Hi, we want a small six-axis robot arm for customers who load machines and assemble small parts. It has to carry 5 kg, gripper included, and reach 854 mm from the waist axis to the centre of the wrist. They need it to come back to the same point within ±0.05 mm. Speeds: at least 220°/s at waist, shoulder and elbow, 330°/s for forearm roll and wrist bend, 500°/s at the tool. Travel: waist 150° each way, shoulder 90° back and 120° forward of upright, elbow from straight to 150° folded, roll 170°, wrist bend 100° and tool 300° each way.

It goes on a bench plate with four M10 bolts on a 160 mm square. Apart from its plugs, the base should fit a 260 x 260 mm spot. Two people lift it into place, so keep it under 35 kg. Tools fit ISO 9409-1-31.5-4-M5. It works indoors, at IP40, from our 200 V controller cabinet over one cable. Grippers need ten signal wires, three double-acting air functions on 4 mm hose and a plain 6 mm air feed, all available on the forearm. The base gets two 6 mm air hoses. Nothing may hang outside the arm and snag. It must not drop when the power goes, and it should know its position at switch-on. If the controller loses the waist, shoulder or elbow at full speed, something solid has to stop it. Having to renew a part afterwards is fine.

We expect 500 a year at a middle price: cost matters, but not at the expense of accuracy. We're a machine builder with a good machining and assembly shop. There's no budget for expensive permanent tooling on the big parts, and final assembly is by hand with ordinary presses and hand tools.

**Design reasoning**

**What full stretch asks of the joints**

I number the axes J1 (waist) to J6 (tool). The reach adds up as 75 mm from waist to shoulder, 365 mm of upper arm, and √(405² + 90²) = 415 mm from elbow to wrist centre: 855 mm. The tool face lies 80 mm further.

Stretched out level, the payload hangs 860 mm from the shoulder: 5 x 9.81 x 0.86 = 42 N m. I estimate the links at 4.7, 6.5, 3.1 and 1.5 kg, centred 0.18, 0.43, 0.69 and 0.80 m out, which adds 68 N m. J2 must therefore hold about 110 N m. The same sum gives J3 about 45 N m. Seen from the waist, the stretched arm has about 10 kg m² of inertia.

**An arm carried from one side**

The upper arm could be a fork round the elbow, or one beam beside it. A fork would have to span the elbow's 147 mm, with a second beam outside that, a second bearing at each joint and a cheek across the motor's end. I choose one beam on the left. The elbow housing's box reaches 51 mm to that side and the beam starts at 68 mm between its hubs, so the box swings past with 17 mm to spare. Motors draw out to the right, under covers.

The price is an offset load. About 16 kg hangs 93 mm beside J2's output face, which tilts its bearing with 15 N m. J1's peak adds about 210 N m when the arm is stretched, so the reducer maker's moment limit must be checked.

The J1 motor stands upright on the waist axis, inside a pedestal in the base. Beside the axis it would need a belt and a wider base.

**Six joints without backlash**

At the tool face, 935 mm out, one arcminute of play is 0.27 mm. Ordinary planetary gearboxes therefore lose against ±0.05 mm. All six joints get strain-wave reducers with crossed-roller outputs. The gears at J4 and J6 sit ahead of their reducers, so 50:1 divides their play.

Rated torque is motor torque x ratio x efficiency:

- J1: 400 W, 1.27 x 100 x 0.75 = 95 N m. Its peak of 230 N m brings the stretched arm to 250°/s in 0.19 s.
- J2: 400 W at 120:1, 114 N m against the 110 needed. A 200 W motor would give 57.
- J3: 200 W at 120:1, 57 N m against 45. A 100 W motor would give 29.
- J4: 100 W through 26:41 gears and 50:1, 17 N m.
- J5: 80 W at 80:1, 14.3 N m. With the wrist bent, J4 and J5 each need about 4 N m, so for these two a load may sit some 200 mm beyond the tool face.
- J6: 80 W at 50:1. The reducer limits it to 4.7 N m, which holds 5 kg at 96 mm off the axis.

At 4,170 to 5,000 rpm these motors give 250°/s at J1 to J3, 375°/s at J4 and J5, and 600°/s at J6.

The structure must take the peaks. J2's 245 N m passes through ten M6 screws on a 44 mm circle: 245 / (10 x 0.022) = 1.1 kN each, held by friction above 7.4 kN of preload, which the cast seats must be shown to bear. In the upper arm, 12 mm webs with R8 blends surround the output seats. I estimate 46 MPa there at J1's peak, against a fatigue limit of 60 for the casting; this is to be tested. At the foot, the shoulder's peak puts 245 / (2 x 0.16) = 0.8 kN on each of two M10 bolts, and the push of the accelerating arm at shoulder height adds about half as much again.

**A wrist too small for its motor**

The obvious place for the J6 motor is on the wrist, behind its reducer. A 40 mm motor needs 20 mm each side of centre plus a wall, but the J5 reducer already reaches in to 19 mm. Both wrist motors therefore lie across the forearm, each on a sliding plate that tensions a toothed belt. The left belt drives J5. The right one drives a cross shaft and a mitre pair to J6. Bending J5 also turns this train, so the controller must correct for it.

**Lines that turn with the joints**

The harness is a flat bundle, 19.4 x 12.4 mm. Its 23 mm diagonal cannot pass through joints whose motors stand on the axis. It rolls in a loop round the reducers of J2 and J3 and round the pedestal of J1. At J4 the motor moves 33.5 mm below the axis, and the lines pass through a hollow reducer inside an 18 mm tube.

The three double-solenoid valves sit in the elbow. In the base they would send six 4 mm hoses round three loops; here one 6 mm hose and a thin lead replace them. The leads and 4 mm hoses that twist at J4 come off at the valve plate and are changed by themselves; the plain 6 mm air hose runs through from the base in one piece.

Each motor has an absolute encoder, backed by three lithium cells behind the rear panel. Each cell has its own diode, so they can be changed one at a time. J2 to J6 have brakes. J1 turns about a vertical axis and needs none.

**Stopping a lost arm**

At 250°/s the stretched arm carries ½ x 10 x 4.36² = 95 J about the waist. A 14 mm 42CrMo4 pin in the base meets a lug in the turret 1.5° beyond the travel. It yields at about 8.9 kN, so 11 mm of bending absorbs the blow, or 15 mm if the motor still pushes. But 8.9 kN at 89 mm puts 790 N m into the arm, some 158 MPa in its webs, near the casting's yield. Webs and J2's bearing must be worked out for it, and the stop softened if they fail. The pin is then renewed, for which the turret has to come off. J2 and J3 have 7075 stop rings on their reducers, with urethane pads that meet a lug on the upper arm. In a hard J2 run-in the pads give way and the beam lands on the turret's skirt, with a force still to be calculated.

**Shells for 500 a year**

The six links are hollow and curved. The upper arm milled from solid would start as a block of about 22 kg, and pressure dies are ruled out by the tooling budget. They are sand cast in A356, with walls mostly 4 to 6 mm thick, 1.2° of draft and 2 mm of stock on machined faces.

Seven ABS covers come from six moulds, as one forearm cover fits both sides. These moulds are small, and sunk screw heads and even 2.5 mm walls suit the process. Flat covers and plates are laser cut and need no tool. Round parts are turned from bar; the J4 gears are hobbed and case hardened. Motors, reducers, belts, mitre gears, bearings, seals, valves and connectors are bought.

**Building and reaching it again**

Hand tools and an ordinary press suffice. The three large drives are built on the bench, then the arm goes together from the base upward. Each length of harness is laid before the next link closes it in. The forearm's screws are reached through a 46 mm hole in the root of its fork. With a plug, one end screw and its four flange screws out, a J1 to J3 motor draws back and its reducer stays. J1's motor leaves through the floor, so the robot must be unbolted for that. The brakes of J2 and J3 leave with their motors, and the arm would then fall. The links beyond the joint must be slung or blocked up before its motor is loosened. The service manual must say so, as does a yellow label on the rear end of each of these motors, in sight of whoever reaches for its flange screws. A spare motor must come with its own label.

**Check against the brief**

- Payload: to be tested. By my estimated masses, J2 just holds it at full stretch with the load's centre about 70 mm beyond the tool face. Further out, J2 passes its rated torque at full stretch, so long grippers must work closer in; please confirm that yours can. If the links weigh 5% more, J2 needs a stronger motor. Long dwells at full stretch belong to the brake.
- Reach: met, 855 mm.
- Speeds: met by motor speed, 250, 375 and 600°/s against 220, 330 and 500. But J2's 250 is 5,000 rpm, and greased size 32 reducers usually stop at 4,800, so the controller must hold J2 to 240.
- Travel: met for each axis by itself: J1 ±170°, J2 -100° to +135°, J3 -119° to +169°, J4 ±190°, J5 ±120°, J6 ±360°.
- Repeatability: to be tested.
- Mass: met by estimate. My aim is 29 kg; the links add up to about 31.5 kg, still under 35. To be weighed.
- Base: met, about 253 x 208 mm with its sockets, without plugs.
- Bench and tool faces, 200 V supply, signal wires and inside routing: met. Single cabinet cable: open. The signal wires have their own socket on the rear panel. If they come from your cabinet, which I have to ask, the main socket must take them in.
- Air on the forearm: met, from two 6 mm inlets on the base. All seven lines end in push-in fittings, as plain M5 ports would take no hose. The 6 mm feed has an M10 x 1 hole and keeps its full bore; a barb in an M6 hole would narrow it to 3 mm. The fittings are 12 mm high and sit 2 mm deep, so they stand 10 mm above the forearm, 3 mm less than the cap of the signal socket beside them.
- IP40: to be tested. The seams at J1 to J3 are 0.8 mm, which keeps out a 1 mm wire.
- Holding without power: to be tested. J2's brake has the most to hold, 110 / 120 = 0.9 N m at the motor.
- Position at switch-on: met while the cells last, about 7.2 Ah / 0.2 mA = four years unpowered.
- Hard stops: to be tested. J4 and J6 have none and rely on the controller.
- Cost and tooling: not costed.

Two castings need X-rays on the first article: the base's pedestal may hide a void, and the forearm's rims are thicker than the cheeks that feed them.

design.py (build123d, millimetres) builds the pieces and their assembly, and ends with product, the parts list, where each made piece names the folder of its shop programs. Its other words: bodies: what moves as one, the first standing still; joins: how the copies of a body hold; joints: a tree, each at 0 in the pose drawn; couples: gears, screws, belts and cables; cables: drawn only; order: each copy with the way it comes from, and how far; show: about six seconds of the product at work; stands: false if it is held, hung or bolted down; mounted: what a wall, door or bench holds; yearly: how many are made in a year; spec: the ratings, loads, sizes and flows of such a product; drives: what moves each axis; tools: tool points with their payload. Part 1 of 5:

FILE: design.py
"""Six-axis industrial arm, 5 kg payload and 854 mm reach.

Each link is drawn about its own axis, with x forward, y to the robot's left and z up.
Angles about y count from +z toward +x, as those of the joints do.
"""

import math
from collections import defaultdict, namedtuple
from functools import cache

from build123d import *


# ---------------------------------------------------------------- axes
SHOULDER_X, SHOULDER_Z = 75, 335
ARM_LENGTH = 365
ROLL_Z, FORE_LENGTH = 90, 405
FLANGE_X = 80
POSE = {"J1": -90, "J2": -32, "J3": 137, "J4": 0, "J5": 75, "J6": 0}
RANGE = {"J1": (-170, 170), "J2": (-100, 135), "J3": (-119, 169), "J4": (-190, 190), "J5": (-120, 120), "J6": (-360, 360)}
OVERRUN = 1.5  # from the ends of the ranges of J1 to J3 to their buffers
GAUGE_PIN = 3  # each axis is zeroed by pinning two reamed holes, whose angle is measured once at the works

# ---------------------------------------------------------------- shop sizes
DRAFT, STOCK, LEAD_IN, PLAY, TIGHT = 1.2, 2, 0.5, 0.03, 0.015
SLIP = 0.01  # the play of an outer ring in its H7 seat, and of a hub on a ground shaft
RUNNING_GAP = 0.8  # between the machined rims of two hollow links; it keeps a 1 mm wire out
PITCH = {3: 0.5, 4: 0.7, 5: 0.8, 6: 1, 8: 1.25, 10: 1.5}
CLEAR = {3: 3.4, 4: 4.5, 5: 5.5, 6: 6.6}
CAP_HEAD = {3: 5.5, 4: 7, 5: 8.5, 6: 10, 10: 16}
THIN_SHEET, MID_SHEET, THICK_SHEET, SLIDE_T = 1.52, 2.28, 3.04, 4.76
COVER_WALL, COVER_BOSS, COVER_SINK = 2.5, 11, 6.6

# ---------------------------------------------------------------- bought drives
Frame = namedtuple("Frame", "side corner flange pcd screw screws pilot pilot_h plug")
Motor = namedtuple("Motor", "watts frame stator brake encoder shaft shaft_l key")
Key = namedtuple("Key", "side length sunk")  # DIN 6885 A
FRAME_60 = Frame(60, 80, 7, 70, 5, 4, 50, 3, (16, 12, 9))
FRAME_40 = Frame(40, 53, 5, 46, 4, 2, 30, 2.5, (12, 8, 6))
KEY_5, KEY_3 = Key(5, 18, 3), Key(3, 14, 1.8)  # servomotors with an 8 mm shaft come with the 3 mm keyway
J1_MOTOR = Motor(400, FRAME_60, 70, 0, 24, 14, 30, KEY_5)
J2_MOTOR = Motor(400, FRAME_60, 70, 30, 24, 14, 30, KEY_5)
J3_MOTOR = Motor(200, FRAME_60, 50, 30, 24, 14, 30, KEY_5)
J4_MOTOR = Motor(100, FRAME_40, 45, 24, 16, 8, 25, KEY_3)
WRIST_MOTOR = Motor(80, FRAME_40, 38, 23, 16, 6, 13, None)

# The outlines follow flat catalogue units of these sizes, and the hole patterns are made to order
Reducer = namedtuple("Reducer", "d length proud bore pcd screw screws out_d out_pcd out_screw out_screws out_thread dowel dowel_at")
DOWEL, SMALL_DOWEL = (4, 10), (3, 8)  # clocks a link on its reducer
DOWEL_PLAY = 0.02  # in the piece that slides onto it
SIZE_32 = Reducer(112, 40, 3, 84, 102, 5, 8, 76, 44, 6, 10, 13, DOWEL, 22)
SIZE_25 = Reducer(86, 34, 3, 64, 76, 4, 8, 54, 36, 5, 8, 12, DOWEL, 18)
SIZE_20 = Reducer(72, 44, 3, 52, 82, 4, 8, 54, 38, 4, 8, 10, DOWEL, 19)
SIZE_17 = Reducer(60, 20, 2, 46, 68, 3, 8, 40, 20, 4, 6, 8, SMALL_DOWEL, 16.5)
SIZE_14 = Reducer(55, 21, 2, 38, 49, 3, 6, 32, 13.5, 3, 6, 7, SMALL_DOWEL, -13)
ROLL_FLANGE, BEND_FLANGE = (90, 8), (74, 3)  # diameter and thickness of the mounting flanges of sizes 20 and 17
HOLLOW_D, HOLLOW_BORE, HOLLOW_TAIL, HOLLOW_PCD = 32, 21, 28, 27
PILOT_DEPTH = 2
PLATE_T, PLATE_SPIGOT, PLATE_PLAY = 10, 4, 0.1  # the play of a motor plate in its casting
WAVE_HUB, WAVE_TAIL, WAVE_WEB = 22, 8, 4.5  # the keyed hub of J1 to J3, its length in the motor plate, and the floor that its end screw draws onto the shaft
PLUG, PLUG_HOLE = (12, 10, 1.5), 14  # thread, length and pitch of the plug over that screw, and the way to it through the link
SHAFT_SEAL, INPUT_SEAL, MITRE_SEAL = (WAVE_HUB, 35, 5), (8, 15, 3), (8, 12, 3)
O_RING_CORD, GLAND = 1.5, (2.1, 1.2)  # width and depth of its groove
J4_RING_SEAL, J4_MOTOR_SEAL, J6_RING_SEAL = 47, 33, 40  # bores of O-rings
SET_ANGLES = (0, 90)  # of the two set screws of a hub
FLAT = 0.5  # depth of the flats that set screws bear on
RATIO = {"J1": 100, "J2": 120, "J3": 120, "J4": 50, "J5": 80, "J6": 50}

# ---------------------------------------------------------------- hard stops
# Stretched out with 5 kg at full speed, J1 brings 95 J, J2 78 J and J3 16 J.
# J1: the pin yields at 8.9 kN, stops the arm within 11 mm (7 degrees), and is renewed afterwards.
STOP_PIN_D, STOP_PIN_R, STOP_PIN_Z, STOP_PIN_GRIP, STOP_BOSS_Z = 14, 89, 213.5, 36, 168
BUFFER = (11, 15, 10)  # its urethane sleeve
# J2 and J3: a lug of the arm meets urethane pads on the horn of a ring, which is piloted on the reducer and held by all eight of its screws.
# J3's ring takes up to 16 kN. J2's pads give 2.5 degrees forward and 4 back; then the beam lands on the turret's skirt, 110 and 160 from the axis.
StopRing = namedtuple("StopRing", "joint reducer flange bore_r wall_r lug")  # lug: half the angle of the arm's lug
STOP_RINGS = [StopRing("J2", SIZE_32, 4, 45, 55.5, 15), StopRing("J3", SIZE_25, 6, 33, 42.5, 11)]
STOP_WALL, LUG_GAP, HORN_AT, HORN_CORNER, STOP_PAD = 2, 1.3, 270, 3.5, (9, 14, 5)
WRIST_PAD, WRIST_PAD_Z = (17, 24, 5), 35.5  # J5: the nose ring meets it at 123 degrees, 40 from the axis

# ---------------------------------------------------------------- base
FOOT, FOOT_T, FOOT_R = 200, 20, 17
BOLT_SQUARE, BOLT_HOLE, BOLT_SEAT_D, BOLT_SEAT_Z = 160, 12, 20.6, 18.5
BOLT_L, BOLT_WASHER = 30, (10.5, 20, 2)
RELIEF_W, RELIEF_H = 110, 3
COLUMN_R, COLUMN_TOP_R, RIM_R, TURRET_BOTTOM, SEAM = 96, 99, 104, 204, (2, 2.5)  # the seam's depth and height
BASE_TOP = TURRET_BOTTOM - RUNNING_GAP
BASE_WALL, BASE_FLOOR = 5, 13
BOX_X, BOX_HALF, BOX_Z = -124, 62, (8, 130)
BOX_MOUTH = (100, 102)
PEDESTAL_R, PEDESTAL_BORE, J1_SEAT = 50, 88, 162
FLARE_R, FLARE_TOP, FLARE_BLEND = 54, 45, 8  # the pedestal widens into the floor
FLOOR_HOLE, BOTTOM_PLATE_D, BOTTOM_PCD = 86, 104, 112  # the J1 motor comes out through the floor
STOP_SEAT_X, STOP_SEAT_HALF, STOP_SEAT_Z = -105, 22, (136, 192)  # takes the abutment for the user's own waist stops

# ---------------------------------------------------------------- rear panel
PANEL = (120, 118)
PANEL_Z = sum(BOX_Z) / 2
MAIN_SOCKET, USER_SOCKET, EARTH_POINT = (-27, 38), (9, 28), (9, 52)  # y, z
EARTH_WASHER, EARTH_L = (4.3, 9, 0.8), 10
AIR_INLETS = [(26, 38), (42, 38)]
SOCKET_FLANGE, SOCKET_HOLES, SOCKET_BACK, SOCKET_DEPTH = 46, 37, 34, 12
HATCH, HATCH_Z, HATCH_COVER = (76, 48), 93, (96, 56)
BOARD, BOARD_T, BOARD_HOLES, STANDOFF_H = (96, 50), 1.6, (88, 42), 25
CELL_D, CELL_L, CELL_PITCH, HOLDER_X = 14.5, 50.5, 15.6, -10

# ---------------------------------------------------------------- turret
TURRET_WALL, ARM_FACE = 5, 60
SLOPE, SLOPE_FOOT = 48.7, (-103, 252)  # of the duct's back
# level sections of skirt and duct: height, front, half width
TURRET_ROWS = [(202, 104, 190), (216, 104, 175), (228, 104, 150), (238, 104, 122), (245, 104, 100), (249, 104, 80), (251, 104, 65), (257, 107, 55),
               (268, 117, 52), (282, 130, 50), (300, 140, 49), (320, 140, 48), (340, 136, 47), (360, 130, 47), (380, 122, 47), (399, 108, 46)]
DRUM_R, DRUM_END_R, DRUM_Y = 78.5, 69, (-92, ARM_FACE - RUNNING_GAP)
TURRET_FLOOR = (215, 224)
RIB_T, RIB_TOP, RIB_RING_R, RIB_ANGLES = 7, 248, 29.5, range(-150, 151, 50)  # tie the boss to skirt and dome
J2_SEAT, J2_MOUTH_R = 40, 73
OUTPUT_BOSS_R, OUTPUT_GRIP, TURRET_CENTRE_HOLE, TURRET_SEAT_D = 43, 10, 32, 55.4
NOTCH = [(-20, 254), (42, 254), (74, 222), (170, 222), (170, 440), (-20, 440)]  # lets the upper arm swing down
DUCT_COVER, DUCT_COVER_S, DUCT_WINDOW = (78, 184), 112, (60, 160)  # across, along the slope, and the middle's distance up it
BLOCK, BLOCK_T, BLOCK_AT, BLOCK_SCREWS = (46, 24), 6, (-16, 100, 229), 30  # the blocks fill the seats of the eyebolts and of the user's own waist stops
GAUGE_HOLE_Z = 211

# ---------------------------------------------------------------- upper arm
HUB_R = (79.5, 67)
FRONT_SWEEP, BACK_SWEEP = 6000, 520  # radii of the beam's hollow edges
BEAM_Y, FACET_Y, FACET = 68, 134, 34
CROWN_Y, CROWN_R = (163, 153), 450  # height of the outer face at J2 and J3, and its radius across
ARM_WALL, WEB_T = 4.5, 12
J2_COVER_SEAT, J2_COVER_R, J2_COVER_TOP, J2_COVER_GRIP = 148, 88, 172, 6.5
J3_COVER_SEAT, J3_COVER_R = 146, 57
J3_BOSS_R, CUP_WALL, CUP_BLEND = 31, 7, 8
LUG_BELOW = 28  # where the machined outside of a stop lug ends, below the cover's seat
HOOP_R, HOOP_BELOW, LINER_T = (73.5, 60.5), 35, 0.3  # the cored channel of each harness loop, 2 clear of the bundle, and its end below the cover's seat

# ---------------------------------------------------------------- elbow housing
ELBOW_HALF, ELBOW_HALF_H, ELBOW_FRONT, ELBOW_BACK, ELBOW_EDGE = 51, 49.5, 216.5, 8, 14
ELBOW_R, ELBOW_END_R, ELBOW_Y = 65, 58, (-80, ARM_FACE - RUNNING_GAP)
ELBOW_WALL = 4
GUSSET_X = 152
FOAM_W, FOAM_T, DRUM_GAP = 5, 3, 2  # a strip between the rear cover and the cast drum
J3_SEAT, J3_MOUTH_R, J3_PLATE_D, J3_PLATE_PCD, J3_PLATE_BORE = 34, 59.5, 108, 97, 84
J4_SEAT = 205
BACK_PROFILE = [(-38, 99, 100), (-69, 48, 70), (-70, 18)]  # the rear cover's curve, from the seam down to the drum
TOP_PLATE, TOP_PLATE_X, TOP_PLATE_SCREWS = (18, 54), 116, 40
GEAR_MODULE, GEAR_TEETH, PINION_TEETH, BACKLASH, GEAR_FACE = 1, 41, 26, 0.08, 8
GEAR_CENTRES = GEAR_MODULE * (GEAR_TEETH + PINION_TEETH) / 2
MOUNT_T, MOUNT_H, MOUNT_STEP, MOUNT_WALL = 13, 64, 30.5, 3  # the gear case's rear wall, its length
MOUNT_ROOM, MOUNT_TOP, MOUNT_EAR, MOUNT_PCD, MOUNT_GRIP, MOUNT_PILOT_D = 45, 27, (14, 35), 60, 45, 51
TUBE_BEARING, TUBE_BEARING_AT = (20, 32, 7), 3.5  # 6804 with rubbing seals, and the shoulder behind it
CLIP_T, CLIP_W, CLIP_LUG, CLIP_EYE, CLIP_GROOVE = 1.2, 3.2, 5.4, 2.5, (33.7, 1.3)  # its circlip, DIN 472 32 x 1.2
TUBE_BORE, TUBE_L, TUBE_FLANGE, TUBE_NOSE, TUBE_HOLE = 18, 113, (28, 2), 9, 22
# the manifold stands on the left of the harness, with its valves lying outboard and its fittings looking to the rear
VALVE, VALVE_PITCH, MANIFOLD, MANIFOLD_Y, MANIFOLD_Z = (75, 17, 7.4), 8.5, (40, 19, 34.5), 11, 78
GROMMET, GROMMET_AT = (15, 18, 21), (-11.5, 84)  # bore, groove and rim; y, z
WRIST_PLUG, WRIST_PLUG_AT, ELBOW_EARTH = (12, 27, 32), (-30.5, 84.5), (11, 72)

# ---------------------------------------------------------------- forearm
FORE_BACK, FORE_R, FORE_SEAT, FORE_HALF = -185.5, 47.5, 44, 55
FORK_HALF, FORK_ROOT = 33, -69
FORK_CORNER = 9.6
FORE_WALL, FORE_WEB, FORE_FLOOR_X, ACCESS_D = 4, 38, -180, 46
FORE_WINDOW = (-31, 29)
BADGE, BADGE_X, FORE_COVER_GRIP = (104, 42), -52, 4.5
USER_PORT_X = -95
AIR_PORTS = [(-83, 25), (-97, 19.5), (-111, 14), (-111, -14), (-97, -19.5), (-83, -25), (-122, 0)]
PULLEY_TEETH, BELT_PITCH, PULLEY_D, PULLEY_FACE, PULLEY_RIM_D, PULLEY_Y = 24, 3, 22.16, 7, 27, 42
BELT_W, BELT_LENGTH, MOTOR_Z = 6, {"J5": 267, "J6": 354}, -10
SLIDE_PLATE, SLIDE_SCREWS, SLIDE = (40, 81), (24, 72), 3

# ---------------------------------------------------------------- wrist
WRIST_R, WRIST_HALF, NOSE_D, NOSE_X, NOSE_RING_X = 39.5, 32, 63, 55, 72
J6_SEAT, HOLDER_T, HOLDER_D = 41, 3, 24
TRUNNION_SEAT, TRUNNION_PILOT, TRUNNION_D, TRUNNION_PCD = -24, 28, 41.5, 35
CAP_D, CAP_FLANGE, CAP_PCD, BEND_GAUGE_R = 44, 60, 52, 34
INPUT_COVER_T, INPUT_HUB_D = 2, 19
SHAFT_BEARING, NOSE_BEARING, WRIST_BEARING = (6, 15, 5), (5, 11, 5), (25, 37, 7)  # 696, 685 and 6805
MITRE_TEETH, MITRE_BACK, MITRE_SCREW, SHIM_T = 20, 20, 16.5, 0.5
JOURNAL_OVER, END_PLAY = {5: 0.004, 6: 0.004, 25: 0.006}, 0.05  # k5 seats of the inner rings; the outer rings slide
NOSE_FLOAT = 0.2  # behind the 685, so that the J5 input shaft is not clamped between cover and output
MITRE_SHAFT = (8, 51)  # its ends, from P
FLANGE_D, FLANGE_PCD, FLANGE_RECESS = 40, 31.5, (20, 9.5)  # ISO 9409-1-31.5-4-M5; a spigot has 6.5 over the screw heads

# ---------------------------------------------------------------- harness
LOOP_R, LOOP_WAY = {"J1": 72, "J2": 65, "J3": 52}, {"J1": 1, "J2": 1, "J3": -1}
LOOP_SLACK = {"J1": 205, "J2": 230, "J3": 230}  # degrees of a loop's two lanes together; they last beyond the stops
ENTRY, ENTRY_BEND = {"J1": -8, "J2": -90, "J3": -34}, 27  # where a loop comes through the wall of the turret or the elbow, and its radius there
WINDOW_L = {"J1": 25, "J2": 36, "J3": 25}
CLAMP = {"J1": 45, "J2": 30, "J3": 144}  # its other end, in the base or in the upper arm
CLAMP_R = LOOP_R | {"J2": 67}  # the bracket of J2 passes outside the stop ring
BUNDLE, TIE_GAP = (19.4, 12.4), 0.3
BRACKET_W, BRACKET_FOOT, BRACKET_H, BRACKET_HOLE, BRACKET_BEND, LANE = 12, 13, 38.5, 9, 1.5, 25
BRACKET_NOTCH, NOTCH_AT, ENTRY_STRAIGHT = (4, 1.2), 23, 7.5  # the bundle runs straight for this much beyond an entry's tie

# ---------------------------------------------------------------- sizes that follow
J2_OUTPUT = J2_SEAT + PLATE_T + SIZE_32.length + SIZE_32.proud
J3_OUTPUT = J3_SEAT + PLATE_T + SIZE_25.length + SIZE_25.proud
J4_RING = J4_SEAT + ROLL_FLANGE[1] - SIZE_20.length
J4_OUTPUT = J4_RING + SIZE_20.length + SIZE_20.proud - FORE_LENGTH
J5_INPUT = FORE_WEB + BEND_FLANGE[1]
J5_OUTPUT = J5_INPUT - SIZE_17.length - SIZE_17.proud
J6_RING = J6_SEAT + HOLDER_T
J6_OUTPUT = J6_RING + SIZE_14.length + SIZE_14.proud
SHAFT_END = J1_MOTOR.shaft_l - PLATE_SPIGOT - PLATE_T  # in the reducers of J1 to J3
ELBOW_TOP = ROLL_Z + ELBOW_HALF_H
BELT_CENTRES = {j: (length - PULLEY_TEETH * BELT_PITCH) / 2 for j, length in BELT_LENGTH.items()}
MOTOR_X = {j: -math.sqrt(c**2 - MOTOR_Z**2) for j, c in BELT_CENTRES.items()}
MOTOR_SIDE = {"J5": 1, "J6": -1}
LEAN = math.tan(math.radians(DRAFT))

FRONT, BACK, LEFT, RIGHT, UP, DOWN = (Vector(v) for v in [(1, 0, 0), (-1, 0, 0), (0, 1, 0), (0, -1, 0), (0, 0, 1), (0, 0, -1)])
J2_AT, J3_AT = Vector(SHOULDER_X, 0, SHOULDER_Z), Vector(0, 0, ARM_LENGTH)
SUB = Mode.SUBTRACT


# ================================================================ drawing aids
def sin(degrees):
    return math.sin(math.radians(degrees))


def cos(degrees):
    return math.cos(math.radians(degrees))


def corners(points):
    """The corners of a closed outline. A third number is a corner's radius or, if negative, its chamfer."""
    out = []
    for before, here, after in zip(points[-1:] + points[:-1], points, points[1:] + points[:1]):
        p, size = Vector(here[:2]), here[2] if len(here) > 2 else 0
        u, v = (Vector(before[:2]) - p).normalized(), (Vector(after[:2]) - p).normalized()
        half = u.get_angle(v) / 2
        if size > 0:
            run = size * cos(half) / sin(half)
            out.append([p + u * run, p + (u + v).normalized() * (size / sin(half) - size), p + v * run])
        else:
            out.append([p - u * size, p - v * size] if size else [p])
    return out


def outline(points):
    """A sketch in the XY plane through these corners."""
    area = sum(a[0] * b[1] - a[1] * b[0] for a, b in zip(points, points[1:] + points[:1]))
    ring, edges = corners(points if area > 0 else points[::-1]), []
    for corner, following in zip(ring, ring[1:] + ring[:1]):
        if len(corner) > 1:
            edges.append(Edge.make_three_point_arc(*corner) if len(corner) == 3 else Edge.make_line(*corner))
        if (corner[-1] - following[0]).length > 1e-6:
            edges.append(Edge.make_line(corner[-1], following[0]))
    return Face(Wire(edges))


def span(u0, u1, v0, v1, r=0):
    return [(u0, v0, r), (u1, v0, r), (u1, v1, r), (u0, v1, r)]


def oblong(w, h, r=0, u=0, v=0):
    return span(u - w / 2, u + w / 2, v - h / 2, v + h / 2, r)


def side(y):
    """The plane at y, with x to the right and z up; it looks to the robot's right."""
    return Plane.XZ.offset(-y)


def facing(way, at=(0, 0, 0)):
    """A plane that looks along way. On those that look left, angles count from +z toward +x."""
    return Plane(at, x_dir=FRONT if abs(way.Z) > 0.99 else UP if abs(way.Z) < 0.01 else LEFT, z_dir=way)


def polar(plane, r, angle, height=0):
    return plane.from_local_coords((r * cos(angle), r * sin(angle), height))


def bolt_circle(plane, pcd, count, start=None):
    return [polar(plane, pcd / 2, (180 / count if start is None else start) + 360 * k / count) for k in range(count)]


def turn(profile, plane=Plane.XY, mode=Mode.ADD):
    """Revolves a profile of (radius, height) about the plane's normal."""
    revolve(plane.location * (Plane.XZ * outline(profile)), Axis(plane.origin, plane.z_dir), mode=mode)


def turned_by(plane, angle):
    return Plane(plane.origin, x_dir=polar(plane, 1, angle) - plane.origin, z_dir=plane.z_dir)


def sector(profile, plane, start, end, mode=Mode.ADD):
    """Revolves a profile from one angle to another."""
    revolve(turned_by(plane, min(start, end)).location * (Plane.XZ * outline(profile)), Axis(plane.origin, plane.z_dir), abs(end - start), mode=mode)


def disc(d, start, end, plane=Plane.XY, mode=Mode.ADD):
    turn(span(0, d / 2, start, end), plane, mode)


def slab(points, start, end, plane=Plane.XY, mode=Mode.ADD):
    extrude(plane.offset(start) * outline(points), end - start, mode=mode)


def across(points, y0, y1, mode=Mode.ADD):
    """Extrudes a side view of (x, z) from y0 to y1."""
    extrude(side(y0) * outline(points), y0 - y1, mode=mode)


def drafted(points, half, edge=0):
    """A side view drawn out both ways from the parting plane y = 0, with draft and rounded edges."""
    with BuildPart() as body:
        extrude(side(0) * outline(points), half, both=True, taper=DRAFT)
        if edge:
            ends = body.faces().sort_by(Axis.Y)
            fillet(ends[0].edges() + ends[-1].edges(), edge)
    return body.part


class Holes(namedtuple("Holes", "kind way at d depth pitch", defaults=[0])):
    """A pattern of like holes: at lists their mouths, and way points out of the metal.
    Kinds: clear and sink (flat floor), tap (blind) and nut (tapped through), ream (blind), seat (bored, with a lead-in)."""

    @property
    def lead(self):
        return self.pitch or PITCH[self.d]

    @property
    def pilot(self):
        """Diameter and full depth of the hole that is drilled first."""
        if self.kind == "ream":
            return round(self.d - (0.5 if self.d > 13 else 0.2), 1), self.depth + 1
        return round(self.d - self.lead, 1), self.depth + 2 * self.lead

    def profile(self):
        r = self.d / 2
        if self.kind == "seat":
            return [(0, 0), (r + LEAD_IN, 0), (r, -LEAD_IN), (r, -self.depth), (0, -self.depth)]
        if self.kind in ("tap", "ream"):
            d, deep = self.pilot
            return [(0, 0), (r, 0), (r, -self.depth), (d / 2, -self.depth), (d / 2, -deep), (0, -deep - 0.182 * d)]
        return span(0, r, -self.depth, 0)

    def places(self, lift=0):
        return [facing(self.way, p + self.way * lift).location for p in self.at]

    def clearance(self, thickness):
        """The holes that these screws pass in the piece that they hold."""
        return Holes("clear", self.way, [p + self.way * thickness for p in self.at], CLEAR[self.d], thickness)

    def threads(self):
        return [{"male": False, "d": self.d, "pitch": self.lead, "from": list(p), "to": list(p - self.way * self.depth)} for p in self.at]


def drill(*patterns):
    for holes in patterns:
        cutter = Solid.revolve(Plane.XZ * outline(holes.profile()), 360, Axis.Z)
        add([cutter.moved(place) for place in holes.places()], mode=SUB)


def dowel_hole(plane, reducer, way, play=DOWEL_PLAY):
    """In the face that lies on a reducer's output."""
    return Holes("ream", way, [polar(plane, reducer.dowel_at, 0)], reducer.dowel[0] + play, reducer.dowel[1] / 2 + 1)


def gauge_hole(way, at, depth=5):
    return Holes("ream", way, [Vector(at)], GAUGE_PIN, depth)


def set_taps(r, height, depth):
    """For the two set screws of a hub."""
    return [Holes("nut", polar(Plane.XY, 1, angle), [polar(Plane.XY, r, angle, height)], 3, depth) for angle in SET_ANGLES]


def set_flats(d, start, end):
    for angle in SET_ANGLES:
        slab(span(d / 2 - FLAT, d, -d, d), start, end, turned_by(Plane.XY, angle), SUB)


def free_angle(joint):
    """Half of what a joint's travel from buffer to buffer leaves of the full circle."""
    return (360 - (RANGE[joint][1] - RANGE[joint][0])) / 2 - OVERRUN


def horn_top(ring):
    """The lug passes 1 over the heads of the ring's screws."""
    return ring.flange + ring.reducer.screw + 1 + STOP_PAD[1]


def arc_angle(joint, length):
    return math.degrees(length / LOOP_R[joint])


def clamp_seat(plane, joint, outside=False):
    """Where the harness bracket of a loop's clamp is screwed down; its blade, toward +x, stands inside or outside the loop."""
    back = CLAMP_R[joint] + (BUNDLE[1] / 2 + TIE_GAP + THIN_SHEET if outside else -BUNDLE[1] / 2 - TIE_GAP)
    return turned_by(plane, CLAMP[joint]).shift_origin(polar(plane, back - BRACKET_HOLE, CLAMP[joint]))


def entry_seat(plane, joint):
    """The same at a loop's entry, where the blade reaches through the window to a tie that lies under a cover."""
    along = turned_by(plane, ENTRY[joint] + 90 * LOOP_WAY[joint])
    return along.shift_origin(polar(plane, LOOP_R[joint] - 1.5, ENTRY[joint]) - along.x_dir * BRACKET_HOLE)


def bracket_tap(kind, seat, depth):
    return Holes(kind, seat.z_dir, [seat.origin], 4, depth)


# ================================================================ base
BASE_SEAT = Plane.XY.offset(J1_SEAT)
WAIST_AXIS = Plane((0, 0, 0), x_dir=BACK, z_dir=DOWN)  # angles count from the rear toward the left, heights downward
PANEL_PLANE = Plane((BOX_X, 0, 0), x_dir=RIGHT, z_dir=BACK)
FOOT_HOLES = Holes("clear", DOWN, [Vector(x * BOLT_SQUARE / 2, y * BOLT_SQUARE / 2, 0) for x in (-1, 1) for y in (-1, 1)], BOLT_HOLE, FOOT_T + 2)
FOOT_SEATS = Holes("sink", UP, [p + UP * (BOLT_SEAT_Z + 3) for p in FOOT_HOLES.at], BOLT_SEAT_D, 3)
FOOT_DOWELS = [Holes("ream", DOWN, [Vector(66, y, 0)], d, 7) for y, d in ((-88, 6), (88, 4))]
BOTTOM_SCREWS = Holes("tap", DOWN, bolt_circle(facing(DOWN, (0, 0, RELIEF_H)), BOTTOM_PCD, 4), 3, 6.5)
BASE_CLAMP_SEAT = -clamp_seat(WAIST_AXIS.offset(-BASE_FLOOR), "J1", True)
BASE_CLAMP = Holes("nut", DOWN, [BASE_CLAMP_SEAT.origin + DOWN * (BASE_FLOOR - RELIEF_H)], 4, BASE_FLOOR - RELIEF_H)
J1_PILOT = Holes("seat", UP, [BASE_SEAT.origin], PEDESTAL_BORE, 17)
J1_SCREWS = Holes("tap", UP, bolt_circle(BASE_SEAT, SIZE_32.pcd, SIZE_32.screws), SIZE_32.screw, 11.5)
STOP_PIN_HOLE = Holes("ream", UP, [Vector(-STOP_PIN_R, 0, STOP_BOSS_Z)], STOP_PIN_D, STOP_PIN_GRIP)
STOP_SEAT_TAPS = Holes("tap", BACK, [Vector(STOP_SEAT_X, y, 150) for y in (-14, 14)], 8, 14)
BASE_GAUGE = gauge_hole(BACK, (STOP_SEAT_X, 0, 185), 4)
PANEL_SCREWS = Holes("tap", BACK, [Vector(BOX_X, y, PANEL_Z + z) for y in (-54.5, 54.5) for z in (-45, 45)], 4, 8.5)


@cache
def base_skin():
    with BuildPart() as foot:
        add(drafted(span(-FOOT / 2 - 1, FOOT / 2 + 1, -STOCK - FOOT / 2 * LEAN, FOOT_T + FOOT / 2 * LEAN), FOOT / 2))
        fillet([e for e in foot.edges() if abs(e.center().Y) > FOOT / 2 - 1 and abs(e.center().X) > FOOT / 2 - 5], FOOT_R)
        fillet([e for e in foot.edges() if e.bounding_box().min.Z > FOOT_T - 1 and max(abs(e.center().X), abs(e.center().Y)) > 80], 2)
    with BuildPart() as skin:
        turn([(0, 5), (COLUMN_R, 5), (COLUMN_TOP_R, 178, 60), (RIM_R, 194, 10), (RIM_R, BASE_TOP + STOCK), (0, BASE_TOP + STOCK)])
        add(drafted(span(BOX_X - STOCK - 1.5, -40, BOX_Z[0] - 1, BOX_Z[1] + 1), BOX_HALF, 3))
        fillet([e for e in skin.edges(Select.NEW) if e.center().Z > BOX_Z[0] + 5], 2.5)
        add(drafted(span(STOP_SEAT_X - STOCK, -80, BOX_Z[1] - 4, STOP_SEAT_Z[1]), STOP_SEAT_HALF, 2))
        add(foot.part)
        turn([(0, 15), (COLUMN_R + 2, 15), (COLUMN_R + 2, FOOT_T + 1.5), (COLUMN_R - 1, FOOT_T + 8), (0, FOOT_T + 8)])
    return skin.part


@cache
def base_room():
    """The harness channel, the motor's pedestal and the rear box."""
    top, inner = BASE_TOP + STOCK + 1, PEDESTAL_R - BASE_WALL
    with BuildPart() as room:
        turn([(0, -10), (FLOOR_HOLE / 2, -10), (FLOOR_HOLE / 2, BASE_FLOOR), (inner, BASE_FLOOR, 1.5), (inner, J1_SEAT - 20), (PEDESTAL_BORE / 2 - STOCK, J1_SEAT - 16),
              (PEDESTAL_BORE / 2 - STOCK, J1_SEAT + STOCK), (SIZE_32.d / 2 + 1, J1_SEAT + STOCK), (SIZE_32.d / 2 + 1, J1_SEAT - 15, 4), (PEDESTAL_R, J1_SEAT - 27, 10),
              (PEDESTAL_R, FLARE_TOP), (FLARE_R, BASE_FLOOR, FLARE_BLEND), (COLUMN_R - BASE_WALL, BASE_FLOOR, 4), (COLUMN_TOP_R - BASE_WALL, 178, 40), (RIM_R - 6, 194, 10),
              (RIM_R - 6, top), (0, top)])
        slab(oblong(2 * BOX_HALF - 10, BOX_Z[1] - BOX_Z[0] - 11, 5, v=PANEL_Z), -65, -12, PANEL_PLANE)
        slab(oblong(*BOX_MOUTH, 5, v=PANEL_Z), -14, 6, PANEL_PLANE)
        slab(oblong(28, 80, 12, v=75), -58, -36, Plane.YZ)
        slab(span(STOP_SEAT_X, 12 - STOP_PIN_R, -STOP_SEAT_HALF + 1, STOP_SEAT_HALF - 1, 5), BOX_Z[1] - 5.5, STOP_BOSS_Z, mode=SUB)
        slab(span(-STOP_PIN_R - STOP_PIN_D / 2 - 1.5, -70, -18, 18, 6), STOP_BOSS_Z, BASE_TOP - 6)  # room for the stop pin to bend
    return room.part


def make_base():
    with BuildPart() as base:
        add(base_skin())
        add(base_room(), mode=SUB)
        slab(oblong(300, 300), -10, 0, mode=SUB)
        slab(oblong(300, RELIEF_W), -1, RELIEF_H, mode=SUB)
        slab(oblong(RELIEF_W, 300), -1, RELIEF_H, mode=SUB)
        disc(300, BASE_TOP, BASE_TOP + 10, mode=SUB)
        turn(span(RIM_R - SEAM[0], 150, TURRET_BOTTOM - SEAM[1], TURRET_BOTTOM), mode=SUB)
        disc(SIZE_32.d + 10, 0, 5, BASE_SEAT, SUB)
        slab(oblong(300, 400), 0, 10, PANEL_PLANE, SUB)
        across(span(STOP_SEAT_X - 10, STOP_SEAT_X, STOP_SEAT_Z[0], BASE_TOP), -40, 40, SUB)
        drill(FOOT_HOLES, FOOT_SEATS, *FOOT_DOWELS, BOTTOM_SCREWS, BASE_CLAMP, J1_PILOT, J1_SCREWS, STOP_PIN_HOLE, STOP_SEAT_TAPS, BASE_GAUGE, PANEL_SCREWS)
    return base.part


# ================================================================ turret
J2_AXIS = facing(LEFT, J2_AT)
DUCT_UP, DUCT_OUT = Vector(cos(SLOPE), 0, sin(SLOPE)), Vector(-sin(SLOPE), 0, cos(SLOPE))
DUCT_SEAT = Plane(Vector(SLOPE_FOOT[0], 0, SLOPE_FOOT[1]) + DUCT_UP * DUCT_COVER_S - DUCT_OUT * MID_SHEET, x_dir=RIGHT, z_dir=DUCT_OUT)
DUCT_SCREWS = Holes("nut", DUCT_OUT, [DUCT_SEAT.from_local_coords((u, v)) for u in (-34.5, 34.5) for v in (-64, 36)], 3, 13)
TURRET_PILOT = Holes("seat", DOWN, [UP * (TURRET_FLOOR[0] - PILOT_DEPTH)], SIZE_32.out_d, PILOT_DEPTH)
TURRET_BOLTS = Holes("clear", DOWN, bolt_circle(Plane.XY.offset(TURRET_FLOOR[0]), SIZE_32.out_pcd, SIZE_32.out_screws), CLEAR[6], OUTPUT_GRIP + STOCK)
TURRET_DOWEL = dowel_hole(Plane.XY.offset(TURRET_FLOOR[0]), SIZE_32, DOWN)
J1_ENTRY, J2_ENTRY = entry_seat(WAIST_AXIS.offset(-TURRET_FLOOR[0]), "J1"), entry_seat(J2_AXIS.offset(J2_SEAT), "J2")
TURRET_CLAMP = bracket_tap("nut", J1_ENTRY, TURRET_FLOOR[1] - TURRET_FLOOR[0])
J2_PILOT = Holes("seat", LEFT, [J2_AT + LEFT * J2_SEAT], PEDESTAL_BORE, 13)
J2_SCREWS = Holes("nut", LEFT, bolt_circle(J2_AXIS.offset(J2_SEAT), SIZE_32.pcd, SIZE_32.screws), SIZE_32.screw, 12)
J2_SEAT_CLAMP = bracket_tap("nut", J2_ENTRY, 12)
DRUM_SCREWS = Holes("nut", RIGHT, bolt_circle(J2_AXIS.offset(DRUM_Y[0]), 2 * DRUM_END_R - 17, 3, 0), 3, 7)
BLOCK_TAPS = [Holes("nut", way, [Vector(BLOCK_AT[0] + k * BLOCK_SCREWS / 2, way.Y * BLOCK_AT[1], BLOCK_AT[2]) for k in (-1, 1)], 4, 12) for way in (LEFT, RIGHT)]
EYEBOLT_TAPS = [Holes("tap", way, [Vector(BLOCK_AT[0], way.Y * BLOCK_AT[1], BLOCK_AT[2])], 8, 15) for way in (LEFT, RIGHT)]  # for DIN 580 M8
TURRET_GAUGES = [gauge_hole(way, way * RIM_R + UP * GAUGE_HOLE_Z, 3) for way in (LEFT, RIGHT)]


def turret_section(z, rear, front, half, radius):
    """A level section: the skirt's circle, flattened behind and at the sides, with flowing corners."""
    middle, points = (max(rear, front - 2 * radius) + front) / 2, []
    for angle in range(0, 360, 9):
        c, s, shift = cos(angle), sin(angle), middle - front + radius
        circle = math.sqrt(radius**2 - (shift * s) ** 2) - shift * c
        r = (circle**-12 + (s / half) ** 12 + (min(c, 0) / (middle - rear)) ** 12) ** (-1 / 12)
        points.append(Vector(middle + r * c, r * s, z))
    return Wire([Edge.make_spline(points, periodic=True, parameters=list(range(41)))])


def turret_loft(wall):
    """Skirt and duct in one flowing body, or the room inside them."""
    rows = [(z, SLOPE_FOOT[0] + (z - SLOPE_FOOT[1]) * cos(SLOPE) / sin(SLOPE) - max(SLOPE_FOOT[1] - 6 - z, 0) * 1.2, front, half) for z, front, half in TURRET_ROWS]
    rows.append((rows[-1][0] + 4, rows[-1][1] + 22, 100, 42))
    between = [tuple(p + (q - p) * f for p, q in zip(a, b)) for a, b in zip(rows, rows[1:]) for f in (0.25, 0.75)]
    rows = [rows[0], *between[1:-1], rows[-1]]
    return Solid.make_loft([turret_section(z - 0.9 * wall, rear + 1.5 * wall, min(front, RIM_R) - wall if wall else front, half - wall, RIM_R - wall) for z, rear, front, half in rows])


def drum_profile(r, end_r, y0, y1):
    return [(0, y0), (end_r, y0), (r + 0.6, -3, 300), (r + 0.6 - (y1 + 3) * 0.03, y1), (0, y1)]


def harness_window(plane, joint, start, end, inner=None):
    """The opening through which the harness enters a joint's loop."""
    r, ends = LOOP_R[joint], (ENTRY[joint] + LOOP_WAY[joint] * arc_angle(joint, length) for length in (-3.5, WINDOW_L[joint]))
    sector(span(inner or r - 8, r + 7.3, start, end), plane, *ends)


@cache
def turret_skin():
    u, v = (size / 2 + 2.5 for size in DUCT_COVER)
    with BuildPart() as land:  # the duct cover lies flush in it
        extrude(DUCT_SEAT.offset(MID_SHEET + 1) * outline([(u, -v, 22), (u, v, 22), (0, v + 1.5, 400), (-u, v, 22), (-u, -v, 22), (0, -v - 1.5, 400)]), -15, taper=-10)
        add(drafted([(p.X, p.Z) for p in (DUCT_SEAT.from_local_coords((0, s, h)) for s, h, _ in span(-110, 110, -30, MID_SHEET))], 60), mode=Mode.INTERSECT)
    with BuildPart() as skin:
        add(turret_loft(0))
        turn(drum_profile(DRUM_R, DRUM_END_R, DRUM_Y[0] - STOCK, 85), Plane(J2_AT, x_dir=FRONT, z_dir=LEFT))
        fillet(skin.edges(Select.NEW), 4)
        extrude(side(DRUM_Y[1] + STOCK) * outline(NOTCH), -60, taper=-2, mode=SUB)
        add(land.part)
        add(drafted([(95, TURRET_BOTTOM - STOCK), (RIM_R + 8, TURRET_BOTTOM - STOCK), (RIM_R + 8, 212), (95, 250)], 7))
        for way in (LEFT, RIGHT):
            extrude(Plane((BLOCK_AT[0], way.Y * 90, BLOCK_AT[2]), x_dir=FRONT, z_dir=way) * outline(oblong(BLOCK[0] + 10, BLOCK[1] + 9, BLOCK[1] / 2 + 4)), 14.6, taper=7)
    return skin.part


@cache
def turret_room():
    """Duct, motor drum, reducer mouth and the hollow under the floor."""
    with BuildPart() as room:
        add(turret_loft(TURRET_WALL))
        disc(300, 190, TURRET_FLOOR[1], mode=SUB)
        across([(38, 260), (38, 251), (72, 217), (130, 217), (130, 260)], DRUM_Y[1] - 2.5, 120, SUB)
        disc(2 * DRUM_R + 2, J2_SEAT - 12, 90, J2_AXIS, SUB)
        disc(TURRET_SEAT_D - 0.6, 210, TURRET_FLOOR[0] + OUTPUT_GRIP + STOCK, mode=SUB)
        for y in (1, -1):
            across(span(BLOCK_AT[0] - 22, BLOCK_AT[0] + 22, 210, 250), y * 89, y * 110, SUB)
        for taps in EYEBOLT_TAPS:
            disc(2 * taps.d, -taps.depth - 7, 0, facing(taps.way, taps.at[0]), SUB)
        turn(span(RIB_RING_R, RIB_RING_R + RIB_T, TURRET_FLOOR[0], RIB_TOP), mode=SUB)
        for angle in RIB_ANGLES:
            slab(span(RIB_RING_R + 1, RIM_R, -RIB_T / 2, RIB_T / 2), TURRET_FLOOR[0], RIB_TOP, turned_by(Plane.XY, angle), SUB)
        end_r, bore_r = DRUM_END_R - TURRET_WALL, PEDESTAL_BORE / 2 - STOCK
        turn([(0, DRUM_Y[0] - 4), (end_r - 9, DRUM_Y[0] - 4), (end_r - 9, DRUM_Y[0] + 7), (end_r + 0.8, DRUM_Y[0] + 7, 2), (DRUM_R - TURRET_WALL + 0.4, -3, 250),
              (DRUM_R - TURRET_WALL - 0.5, J2_SEAT - 12, 4), (bore_r, J2_SEAT - 12), (bore_r, J2_SEAT + STOCK), (J2_MOUTH_R, J2_SEAT + STOCK), (J2_MOUTH_R, DRUM_Y[1] + 4),
              (0, DRUM_Y[1] + 4)], J2_AXIS)
        harness_window(J2_AXIS, "J2", J2_SEAT - 16, J2_SEAT + 4)
        under = TURRET_FLOOR[0] - PILOT_DEPTH - STOCK
        turn([(0, 195), (RIM_R - 6, 195), (RIM_R - 6, TURRET_FLOOR[0], 2), (OUTPUT_BOSS_R + 2, TURRET_FLOOR[0]), (OUTPUT_BOSS_R, under), (TURRET_CENTRE_HOLE / 2, under),
              (TURRET_CENTRE_HOLE / 2, 232), (0, 232)])
        slab(oblong(30, 2 * STOP_PIN_R * sin(free_angle("J1")) - BUFFER[1], u=STOP_PIN_R + 6), 190, TURRET_FLOOR[0] + 1, mode=SUB)
        harness_window(WAIST_AXIS, "J1", -230, -210)
        slab(oblong(*DUCT_WINDOW, 14, v=4), -16, 8, DUCT_SEAT)
    return room.part


def block_plane(way):
    return Plane((BLOCK_AT[0], way.Y * BLOCK_AT[1], BLOCK_AT[2]), x_dir=FRONT, z_dir=way)


DUCT_POCKET = oblong(DUCT_COVER[0] + 1, DUCT_COVER[1] + 1, 20.5)
BLOCK_POCKET = oblong(BLOCK[0] + 1, BLOCK[1] + 1, BLOCK[1] / 2 + 0.5)


def make_turret():
    with BuildPart() as turret:
        add(turret_skin())
        add(turret_room(), mode=SUB)
        disc(300, 190, TURRET_BOTTOM, mode=SUB)
        disc(2 * OUTPUT_BOSS_R + 10, 200, TURRET_FLOOR[0] - PILOT_DEPTH, mode=SUB)
        disc(TURRET_SEAT_D, TURRET_FLOOR[0] + OUTPUT_GRIP, TURRET_FLOOR[0] + OUTPUT_GRIP + 3, mode=SUB)
        disc(2 * DRUM_R + 3, DRUM_Y[1], DRUM_Y[1] + 5, J2_AXIS, SUB)
        disc(2 * J2_MOUTH_R - 1, J2_SEAT, J2_SEAT + 5, J2_AXIS, SUB)
        disc(2 * DRUM_R, DRUM_Y[0] - 5, DRUM_Y[0], J2_AXIS, SUB)
        slab(DUCT_POCKET, 0, 10, DUCT_SEAT, SUB)
        for way in (LEFT, RIGHT):
            slab(BLOCK_POCKET, 0, 10, block_plane(way), SUB)
        drill(TURRET_PILOT, TURRET_BOLTS, TURRET_DOWEL, TURRET_CLAMP, J2_PILOT, J2_SCREWS, J2_SEAT_CLAMP, DRUM_SCREWS, DUCT_SCREWS, *BLOCK_TAPS, *EYEBOLT_TAPS, *TURRET_GAUGES)
    return turret.part


# ================================================================ upper arm
class Hub(namedtuple("Hub", "ring axis output boss_r hoop_r seat cover_r middle")):
    """middle is the angle of the ring's horn, counted from HORN_AT, in the middle of the joint's range."""

    joint = property(lambda hub: hub.ring.joint)
    reducer = property(lambda hub: hub.ring.reducer)
    hoop_end = property(lambda hub: hub.seat - HOOP_BELOW)
    lug = property(lambda hub: HORN_AT + hub.middle + 180)
    lug_end = property(lambda hub: hub.seat - LUG_BELOW)
    lug_r = property(lambda hub: hub.ring.wall_r - LUG_GAP)
    lug_face = property(lambda hub: hub.output - hub.reducer.proud + horn_top(hub.ring) - STOP_PAD[1])
    clamp = property(lambda hub: clamp_seat(hub.axis.offset(hub.seat), hub.joint))


HUBS = [Hub(STOP_RINGS[0], facing(LEFT), J2_OUTPUT, OUTPUT_BOSS_R, HOOP_R[0], J2_COVER_SEAT, J2_COVER_R, -sum(RANGE["J2"]) / 2),
        Hub(STOP_RINGS[1], facing(LEFT, J3_AT), J3_OUTPUT, J3_BOSS_R, HOOP_R[1], J3_COVER_SEAT, J3_COVER_R, sum(RANGE["J3"]) / 2 - 90)]
J2_COVER_SCREWS = Holes("tap", LEFT, [polar(HUBS[0].axis, r, a, J2_COVER_SEAT) for r, a in ((81.5, 38), (81.5, -21), (62, 188))], 3, 6.5)
J3_COVER_SCREWS = Holes("tap", LEFT, [polar(HUBS[1].axis, 49, a - 13, J3_COVER_SEAT) for a in (0, 138, -138)], 3, 6.5)
ARM_PILOTS = [Holes("seat", RIGHT, [h.axis.origin + LEFT * (h.output - PILOT_DEPTH)], h.reducer.out_d, PILOT_DEPTH) for h in HUBS]
ARM_BOLTS = [Holes("clear", RIGHT, bolt_circle(h.axis.offset(h.output), h.reducer.out_pcd, h.reducer.out_screws), CLEAR[h.reducer.out_screw], OUTPUT_GRIP + STOCK) for h in HUBS]
ARM_DOWELS = [dowel_hole(h.axis.offset(h.output), h.reducer, RIGHT) for h in HUBS]
ARM_CLAMPS = [bracket_tap("tap", h.clamp, 8) for h in HUBS]
ARM_PLUG_HOLES = [Holes("clear", RIGHT, [h.axis.offset(h.output).origin], PLUG_HOLE, OUTPUT_GRIP + STOCK) for h in HUBS]
ARM_GAUGES = [gauge_hole(LEFT, polar(h.axis, h.reducer.pcd / 2, HORN_AT, h.seat), WEB_T + 1) for h in HUBS]  # over the horns with J2 at 0 and J3 at 90


def arm_outline(y, inset):
    """The beam seen from the side: two hubs joined by a nearly straight front and a hollow back."""
    hubs, tangents = [Vector(0, y, 0), Vector(0, y, ARM_LENGTH)], []
    for way, sweep in ((1, FRONT_SWEEP), (-1, BACK_SWEEP)):
        a, b = HUB_R[0] + sweep, HUB_R[1] + sweep
        z = (a * a - b * b + ARM_LENGTH**2) / (2 * ARM_LENGTH)
        centre = Vector(way * math.sqrt(a * a - z * z), y, z)
        low, high = (hub + (centre - hub).normalized() * (r - inset) for hub, r in zip(hubs, HUB_R))
        tangents.append([low, centre + FRONT * (-way * (sweep + inset)) if 0 < z < ARM_LENGTH else centre + ((low + high) / 2 - centre).normalized() * (sweep + inset), high])
    front, back = tangents
    arcs = [[front[2], hubs[1] + UP * (HUB_R[1] - inset), back[2]], back[::-1], [back[0], hubs[0] + DOWN * (HUB_R[0] - inset), front[0]]]
    ends = [(p - hub).cross(LEFT) for p, hub in zip(front[::2], hubs)]
    return Wire([Edge.make_spline(front[::2], tangents=ends), *(Edge.make_three_point_arc(*points) for points in arcs)])


def facet_inset(y):
    return (y - FACET_Y) * sin(FACET) / cos(FACET)


def arm_body(wall):
    """The beam with its sloping facet and crowned outer face, or the room inside it."""
    low, high = (Vector(0, y - CROWN_R, z) for y, z in zip(CROWN_Y, (0, ARM_LENGTH)))
    levels = [(BEAM_Y + wall, (FACET_Y - BEAM_Y - wall) * LEAN + wall), (FACET_Y - 0.3 * wall, wall), (J2_COVER_TOP, facet_inset(J2_COVER_TOP) + 1.2 * wall)]
    with BuildPart() as body:
        add(Solid.make_loft([arm_outline(*level) for level in levels], ruled=True))
        disc(2 * (CROWN_R - wall), -120, 500, Plane(low, x_dir=FRONT, z_dir=high - low), Mode.INTERSECT)
        fillet(body.faces().sort_by(Axis.Y)[0].edges(), 8 - wall / 2)
        if not wall:
            fillet([e for e in body.edges() if e.bounding_box().min.Y > FACET_Y + 5], 6)
            fillet([e for e in body.edges() if abs(e.center().Y - FACET_Y) < 0.01], 8)
    return body.part

def clamp_window(hub):
    """Lets a harness bracket's blade and an earth lead through the web, and pliers to the tie, whose head lies in it."""
    r, shift = CLAMP_R[hub.joint] - BUNDLE[1] / 2, -3 * LOOP_WAY[hub.joint]
    return span(r - 3.8, min(r + 15, hub.cover_r - 3.5), shift - 14, shift + 14, 5), turned_by(hub.axis, CLAMP[hub.joint]).offset(hub.seat - WEB_T - 1)


def arm_cup(hub):
    """The hollow in which a hub's output screws lie."""
    r, floor = hub.boss_r - CUP_WALL, hub.output + OUTPUT_GRIP + STOCK
    with BuildPart() as cup:
        turn([(0, floor), (r, floor), (r + 1.5, hub.seat + STOCK), (r, hub.seat + 35), (0, hub.seat + 35)], hub.axis)
    return cup.part


@cache
def arm_skin():
    with BuildPart() as skin:
        add(arm_body(0))
        for hub, r in zip(HUBS, HUB_R):
            turn([(0, ARM_FACE - STOCK), (r - 2.1, ARM_FACE - STOCK), (r - 1.2, 100), (0, 100)], hub.axis)
            turn([(0, hub.seat + STOCK), (hub.cover_r - 2, hub.seat + STOCK), (hub.cover_r, 180), (0, 180)], hub.axis, SUB)
    return skin.part


@cache
def arm_room():
    """The hollow beam, and a ring channel round the cup in each hub."""
    with BuildPart() as room:
        add(arm_body(ARM_WALL))
        for hub, r in zip(HUBS, HUB_R):
            turn(span(hub.hoop_r, r - 2, ARM_FACE, hub.hoop_end), hub.axis, SUB)
            disc(2 * hub.hoop_r, ARM_FACE - 4, 90, hub.axis)
            under, web, rim = hub.output - PILOT_DEPTH - STOCK, hub.seat - WEB_T, max(hub.cover_r + ARM_WALL, r)
            root, tip = hub.boss_r - 1, hub.lug_r + STOCK
            turn([(0, under), (hub.boss_r, under), (hub.boss_r, web, CUP_BLEND), (rim, web, 3), (rim, 180), (0, 180)], hub.axis, SUB)
            lug = [(root, hub.lug_face - STOCK), (tip, hub.lug_face - STOCK), (tip, hub.lug_end - 4), (root, web - 4)]
            sector(lug, hub.axis, hub.lug - hub.ring.lug, hub.lug + hub.ring.lug, SUB)
    return room.part


def make_upper_arm():
    with BuildPart() as arm:
        add(arm_skin())
        add([arm_room(), *map(arm_cup, HUBS)], mode=SUB)
        for hub in HUBS:
            disc(170, ARM_FACE - 5, ARM_FACE, hub.axis, SUB)
            disc(2 * hub.boss_r + 4, hub.output - 8, hub.output - PILOT_DEPTH, hub.axis, SUB)
            turn([(hub.boss_r + 1, ARM_FACE), (hub.lug_r + 5, ARM_FACE), (hub.lug_r + 5, hub.lug_end), (hub.lug_r, hub.lug_end), (hub.lug_r, hub.lug_face),
                  (hub.boss_r + 1, hub.lug_face)], hub.axis, SUB)
            disc(2 * hub.cover_r + 0.8, hub.seat, 180, hub.axis, SUB)
            disc(2 * (hub.boss_r - CUP_WALL) - 1, hub.output + OUTPUT_GRIP, hub.seat, hub.axis, SUB)
            window, plane = clamp_window(hub)
            slab(window, 0, WEB_T + 1, plane, SUB)
        drill(*ARM_PILOTS, *ARM_BOLTS, *ARM_DOWELS, *ARM_PLUG_HOLES, *ARM_GAUGES, *ARM_CLAMPS, J2_COVER_SCREWS, J3_COVER_SCREWS)
    return arm.part


def make_liner(hub):
    """Slide tape on the hub's painted bore, which guides the harness loop from outside."""
    return turned(span(hub.hoop_r - LINER_T, hub.hoop_r - PLAY, ARM_FACE + 1, hub.hoop_end))


# ================================================================ elbow housing
J3_AXIS, J4_AXIS = facing(LEFT), facing(FRONT, (0, 0, ROLL_Z))
BACK_SEAT = Plane((ELBOW_BACK, 0, 0), x_dir=RIGHT, z_dir=BACK)
BACK_TOP, BACK_BOTTOM = ELBOW_TOP - 19.5, ELBOW_R + 0.8
TOP_SEAT = Plane((TOP_PLATE_X, 0, ELBOW_TOP - 1))
TOP_POCKET = oblong(TOP_PLATE[0] + 1, TOP_PLATE[1] + 1, 5.5)
J3_PILOT = Holes("seat", LEFT, [LEFT * J3_SEAT], J3_PLATE_BORE, 10)
J3_ENTRY, J3_GAP = entry_seat(J3_AXIS.offset(J3_SEAT), "J3"), -45  # the motor plate is notched, and has no screw, at this angle
J3_SEAT_CLAMP = bracket_tap("nut", J3_ENTRY, 9)
J3_SCREWS = Holes("nut", LEFT, [polar(J3_AXIS, J3_PLATE_PCD / 2, J3_GAP + 45 * k, J3_SEAT) for k in range(1, 8)], 4, 9)
ELBOW_DRUM_SCREWS = Holes("nut", RIGHT, bolt_circle(J3_AXIS.offset(ELBOW_Y[0]), 2 * ELBOW_END_R - 17, 3, 0), 3, 7)
J4_MOUTH = Holes("seat", FRONT, [J4_AXIS.offset(ELBOW_FRONT).origin], ROLL_FLANGE[0] + 1, ELBOW_FRONT - J4_SEAT)
J4_PILOT = Holes("seat", FRONT, [J4_AXIS.offset(J4_SEAT).origin], SIZE_20.d, 10)
J4_SCREWS = Holes("nut", FRONT, bolt_circle(J4_AXIS.offset(J4_SEAT), SIZE_20.pcd, SIZE_20.screws), SIZE_20.screw, 10.5)
BACK_SCREWS = Holes("nut", BACK, [Vector(ELBOW_BACK, y, 107) for y in (-33, 33)], 3, 7)
VALVE_PLATE_SCREWS = Holes("nut", BACK, [Vector(ELBOW_BACK, y, z) for y in (-42.5, 42.5) for z in (81, 96)], 3, 7)
ROLL_GAUGE = Vector(0, 41, 30)  # from the roll axis
ELBOW_GAUGE = gauge_hole(FRONT, ROLL_GAUGE + (ELBOW_FRONT, 0, ROLL_Z))
TOP_SCREWS = Holes("nut", UP, [TOP_SEAT.origin + LEFT * (k * TOP_PLATE_SCREWS / 2) for k in (-1, 1)], 3, 6)
TOP_PORT = Holes("clear", UP, [TOP_SEAT.origin], 12, 6)  # a spare outlet for user lines


def elbow_box(wall, front):
    """The box along the roll axis, curving down behind, with the gusset that runs under it into the drum."""
    top, bottom = ELBOW_TOP - wall, ROLL_Z - ELBOW_HALF_H + wall
    slope, back = (ELBOW_TOP - BACK_TOP) / 50, -25 + wall
    profile = [(back, 0), (back, BACK_TOP + (back - ELBOW_BACK) * slope - 1.08 * wall, 20 - wall), (ELBOW_BACK + 50 + 0.2 * wall, top, 200), (front, top), (front, bottom),
               (GUSSET_X - 0.35 * wall, bottom, 25), (26, -52 + 1.25 * wall, 16 - wall)]
    with BuildPart() as box:
        add(drafted(profile, ELBOW_HALF - wall))
        ends = box.faces().sort_by(Axis.Y)
        fillet([e for e in ends[0].edges() + ends[-1].edges() if e.center().X < front - 4 and (e.center().X > 35 or e.center().Z > 10)], ELBOW_EDGE - wall)
    return box.part


@cache
def elbow_skin():
    axis = Plane((0, 0, 0), x_dir=DOWN, z_dir=LEFT)
    with BuildPart() as behind:  # where the rear cover lies
        across([(-90, -10), (ELBOW_BACK - STOCK, -10), (ELBOW_BACK - STOCK, 150), (-90, 150)], -60, 60)
        turn([(0, -70), (ELBOW_R - 0.9, -70), (ELBOW_R + 0.6, 0), (ELBOW_R - 0.9, 70), (0, 70)], axis, SUB)
    with BuildPart() as skin:
        add(elbow_box(0, ELBOW_FRONT + STOCK + 1))
        turn([(0, ELBOW_Y[0] - STOCK), (ELBOW_END_R, ELBOW_Y[0] - STOCK), (ELBOW_R - 1.3, -60, 30), (ELBOW_R, 0), (ELBOW_R - 1.3, ELBOW_Y[1] + STOCK), (0, ELBOW_Y[1] + STOCK)], axis)
        fillet(skin.edges(Select.NEW), 6)
        add(behind.part, mode=SUB)
    return skin.part


@cache
def elbow_room():
    """The box, the motor drum, the two reducer mouths and the opening under the rear cover."""
    with BuildPart() as room:
        add(elbow_box(ELBOW_WALL, J4_SEAT - 9))
        slab(oblong(200, 400), -7, 60, BACK_SEAT, SUB)
        slab(span(-38, 38, ELBOW_R + 1.5, BACK_TOP - 6.5, 5), -10, 40, BACK_SEAT)
        for p in BACK_SCREWS.at:
            slab(span(-p.Y - 5, -p.Y + 5, p.Z - 4.5, p.Z + 15, 4), -7, 42, BACK_SEAT, SUB)
        slab(span(-24, 29, 28, ELBOW_R + 5, 4), -10, 72, BACK_SEAT)
        disc(2 * ELBOW_R + 1, J3_SEAT - 9, 70, J3_AXIS, SUB)
        slab(oblong(TOP_PLATE[0] - 4, TOP_PLATE[1] - 2, 5), -5.5, 2, TOP_SEAT, SUB)
        end_r, inner_r, bore_r = ELBOW_END_R - ELBOW_WALL, ELBOW_R - ELBOW_WALL - 0.5, J3_PLATE_BORE / 2 - STOCK
        turn([(0, ELBOW_Y[0] - 4), (end_r - 9, ELBOW_Y[0] - 4), (end_r - 9, ELBOW_Y[0] + 7), (end_r + 1.5, ELBOW_Y[0] + 7, 1.5), (inner_r - 1, -57, 30), (inner_r, 0),
              (inner_r - 0.5, J3_SEAT - 9, 3), (bore_r, J3_SEAT - 9), (bore_r, J3_SEAT + STOCK), (J3_MOUTH_R, J3_SEAT + STOCK), (J3_MOUTH_R, ELBOW_Y[1] + 4), (0, ELBOW_Y[1] + 4)], J3_AXIS)
        harness_window(J3_AXIS, "J3", J3_SEAT - 12, J3_SEAT + 4, 34)
        turn([(0, J4_SEAT - 12), (SIZE_20.d / 2 - STOCK, J4_SEAT - 12), (SIZE_20.d / 2 - STOCK, J4_SEAT + STOCK), (J4_MOUTH.d / 2 - STOCK, J4_SEAT + STOCK),
              (J4_MOUTH.d / 2 - STOCK, ELBOW_FRONT + 6), (0, ELBOW_FRONT + 6)], J4_AXIS)
    return room.part
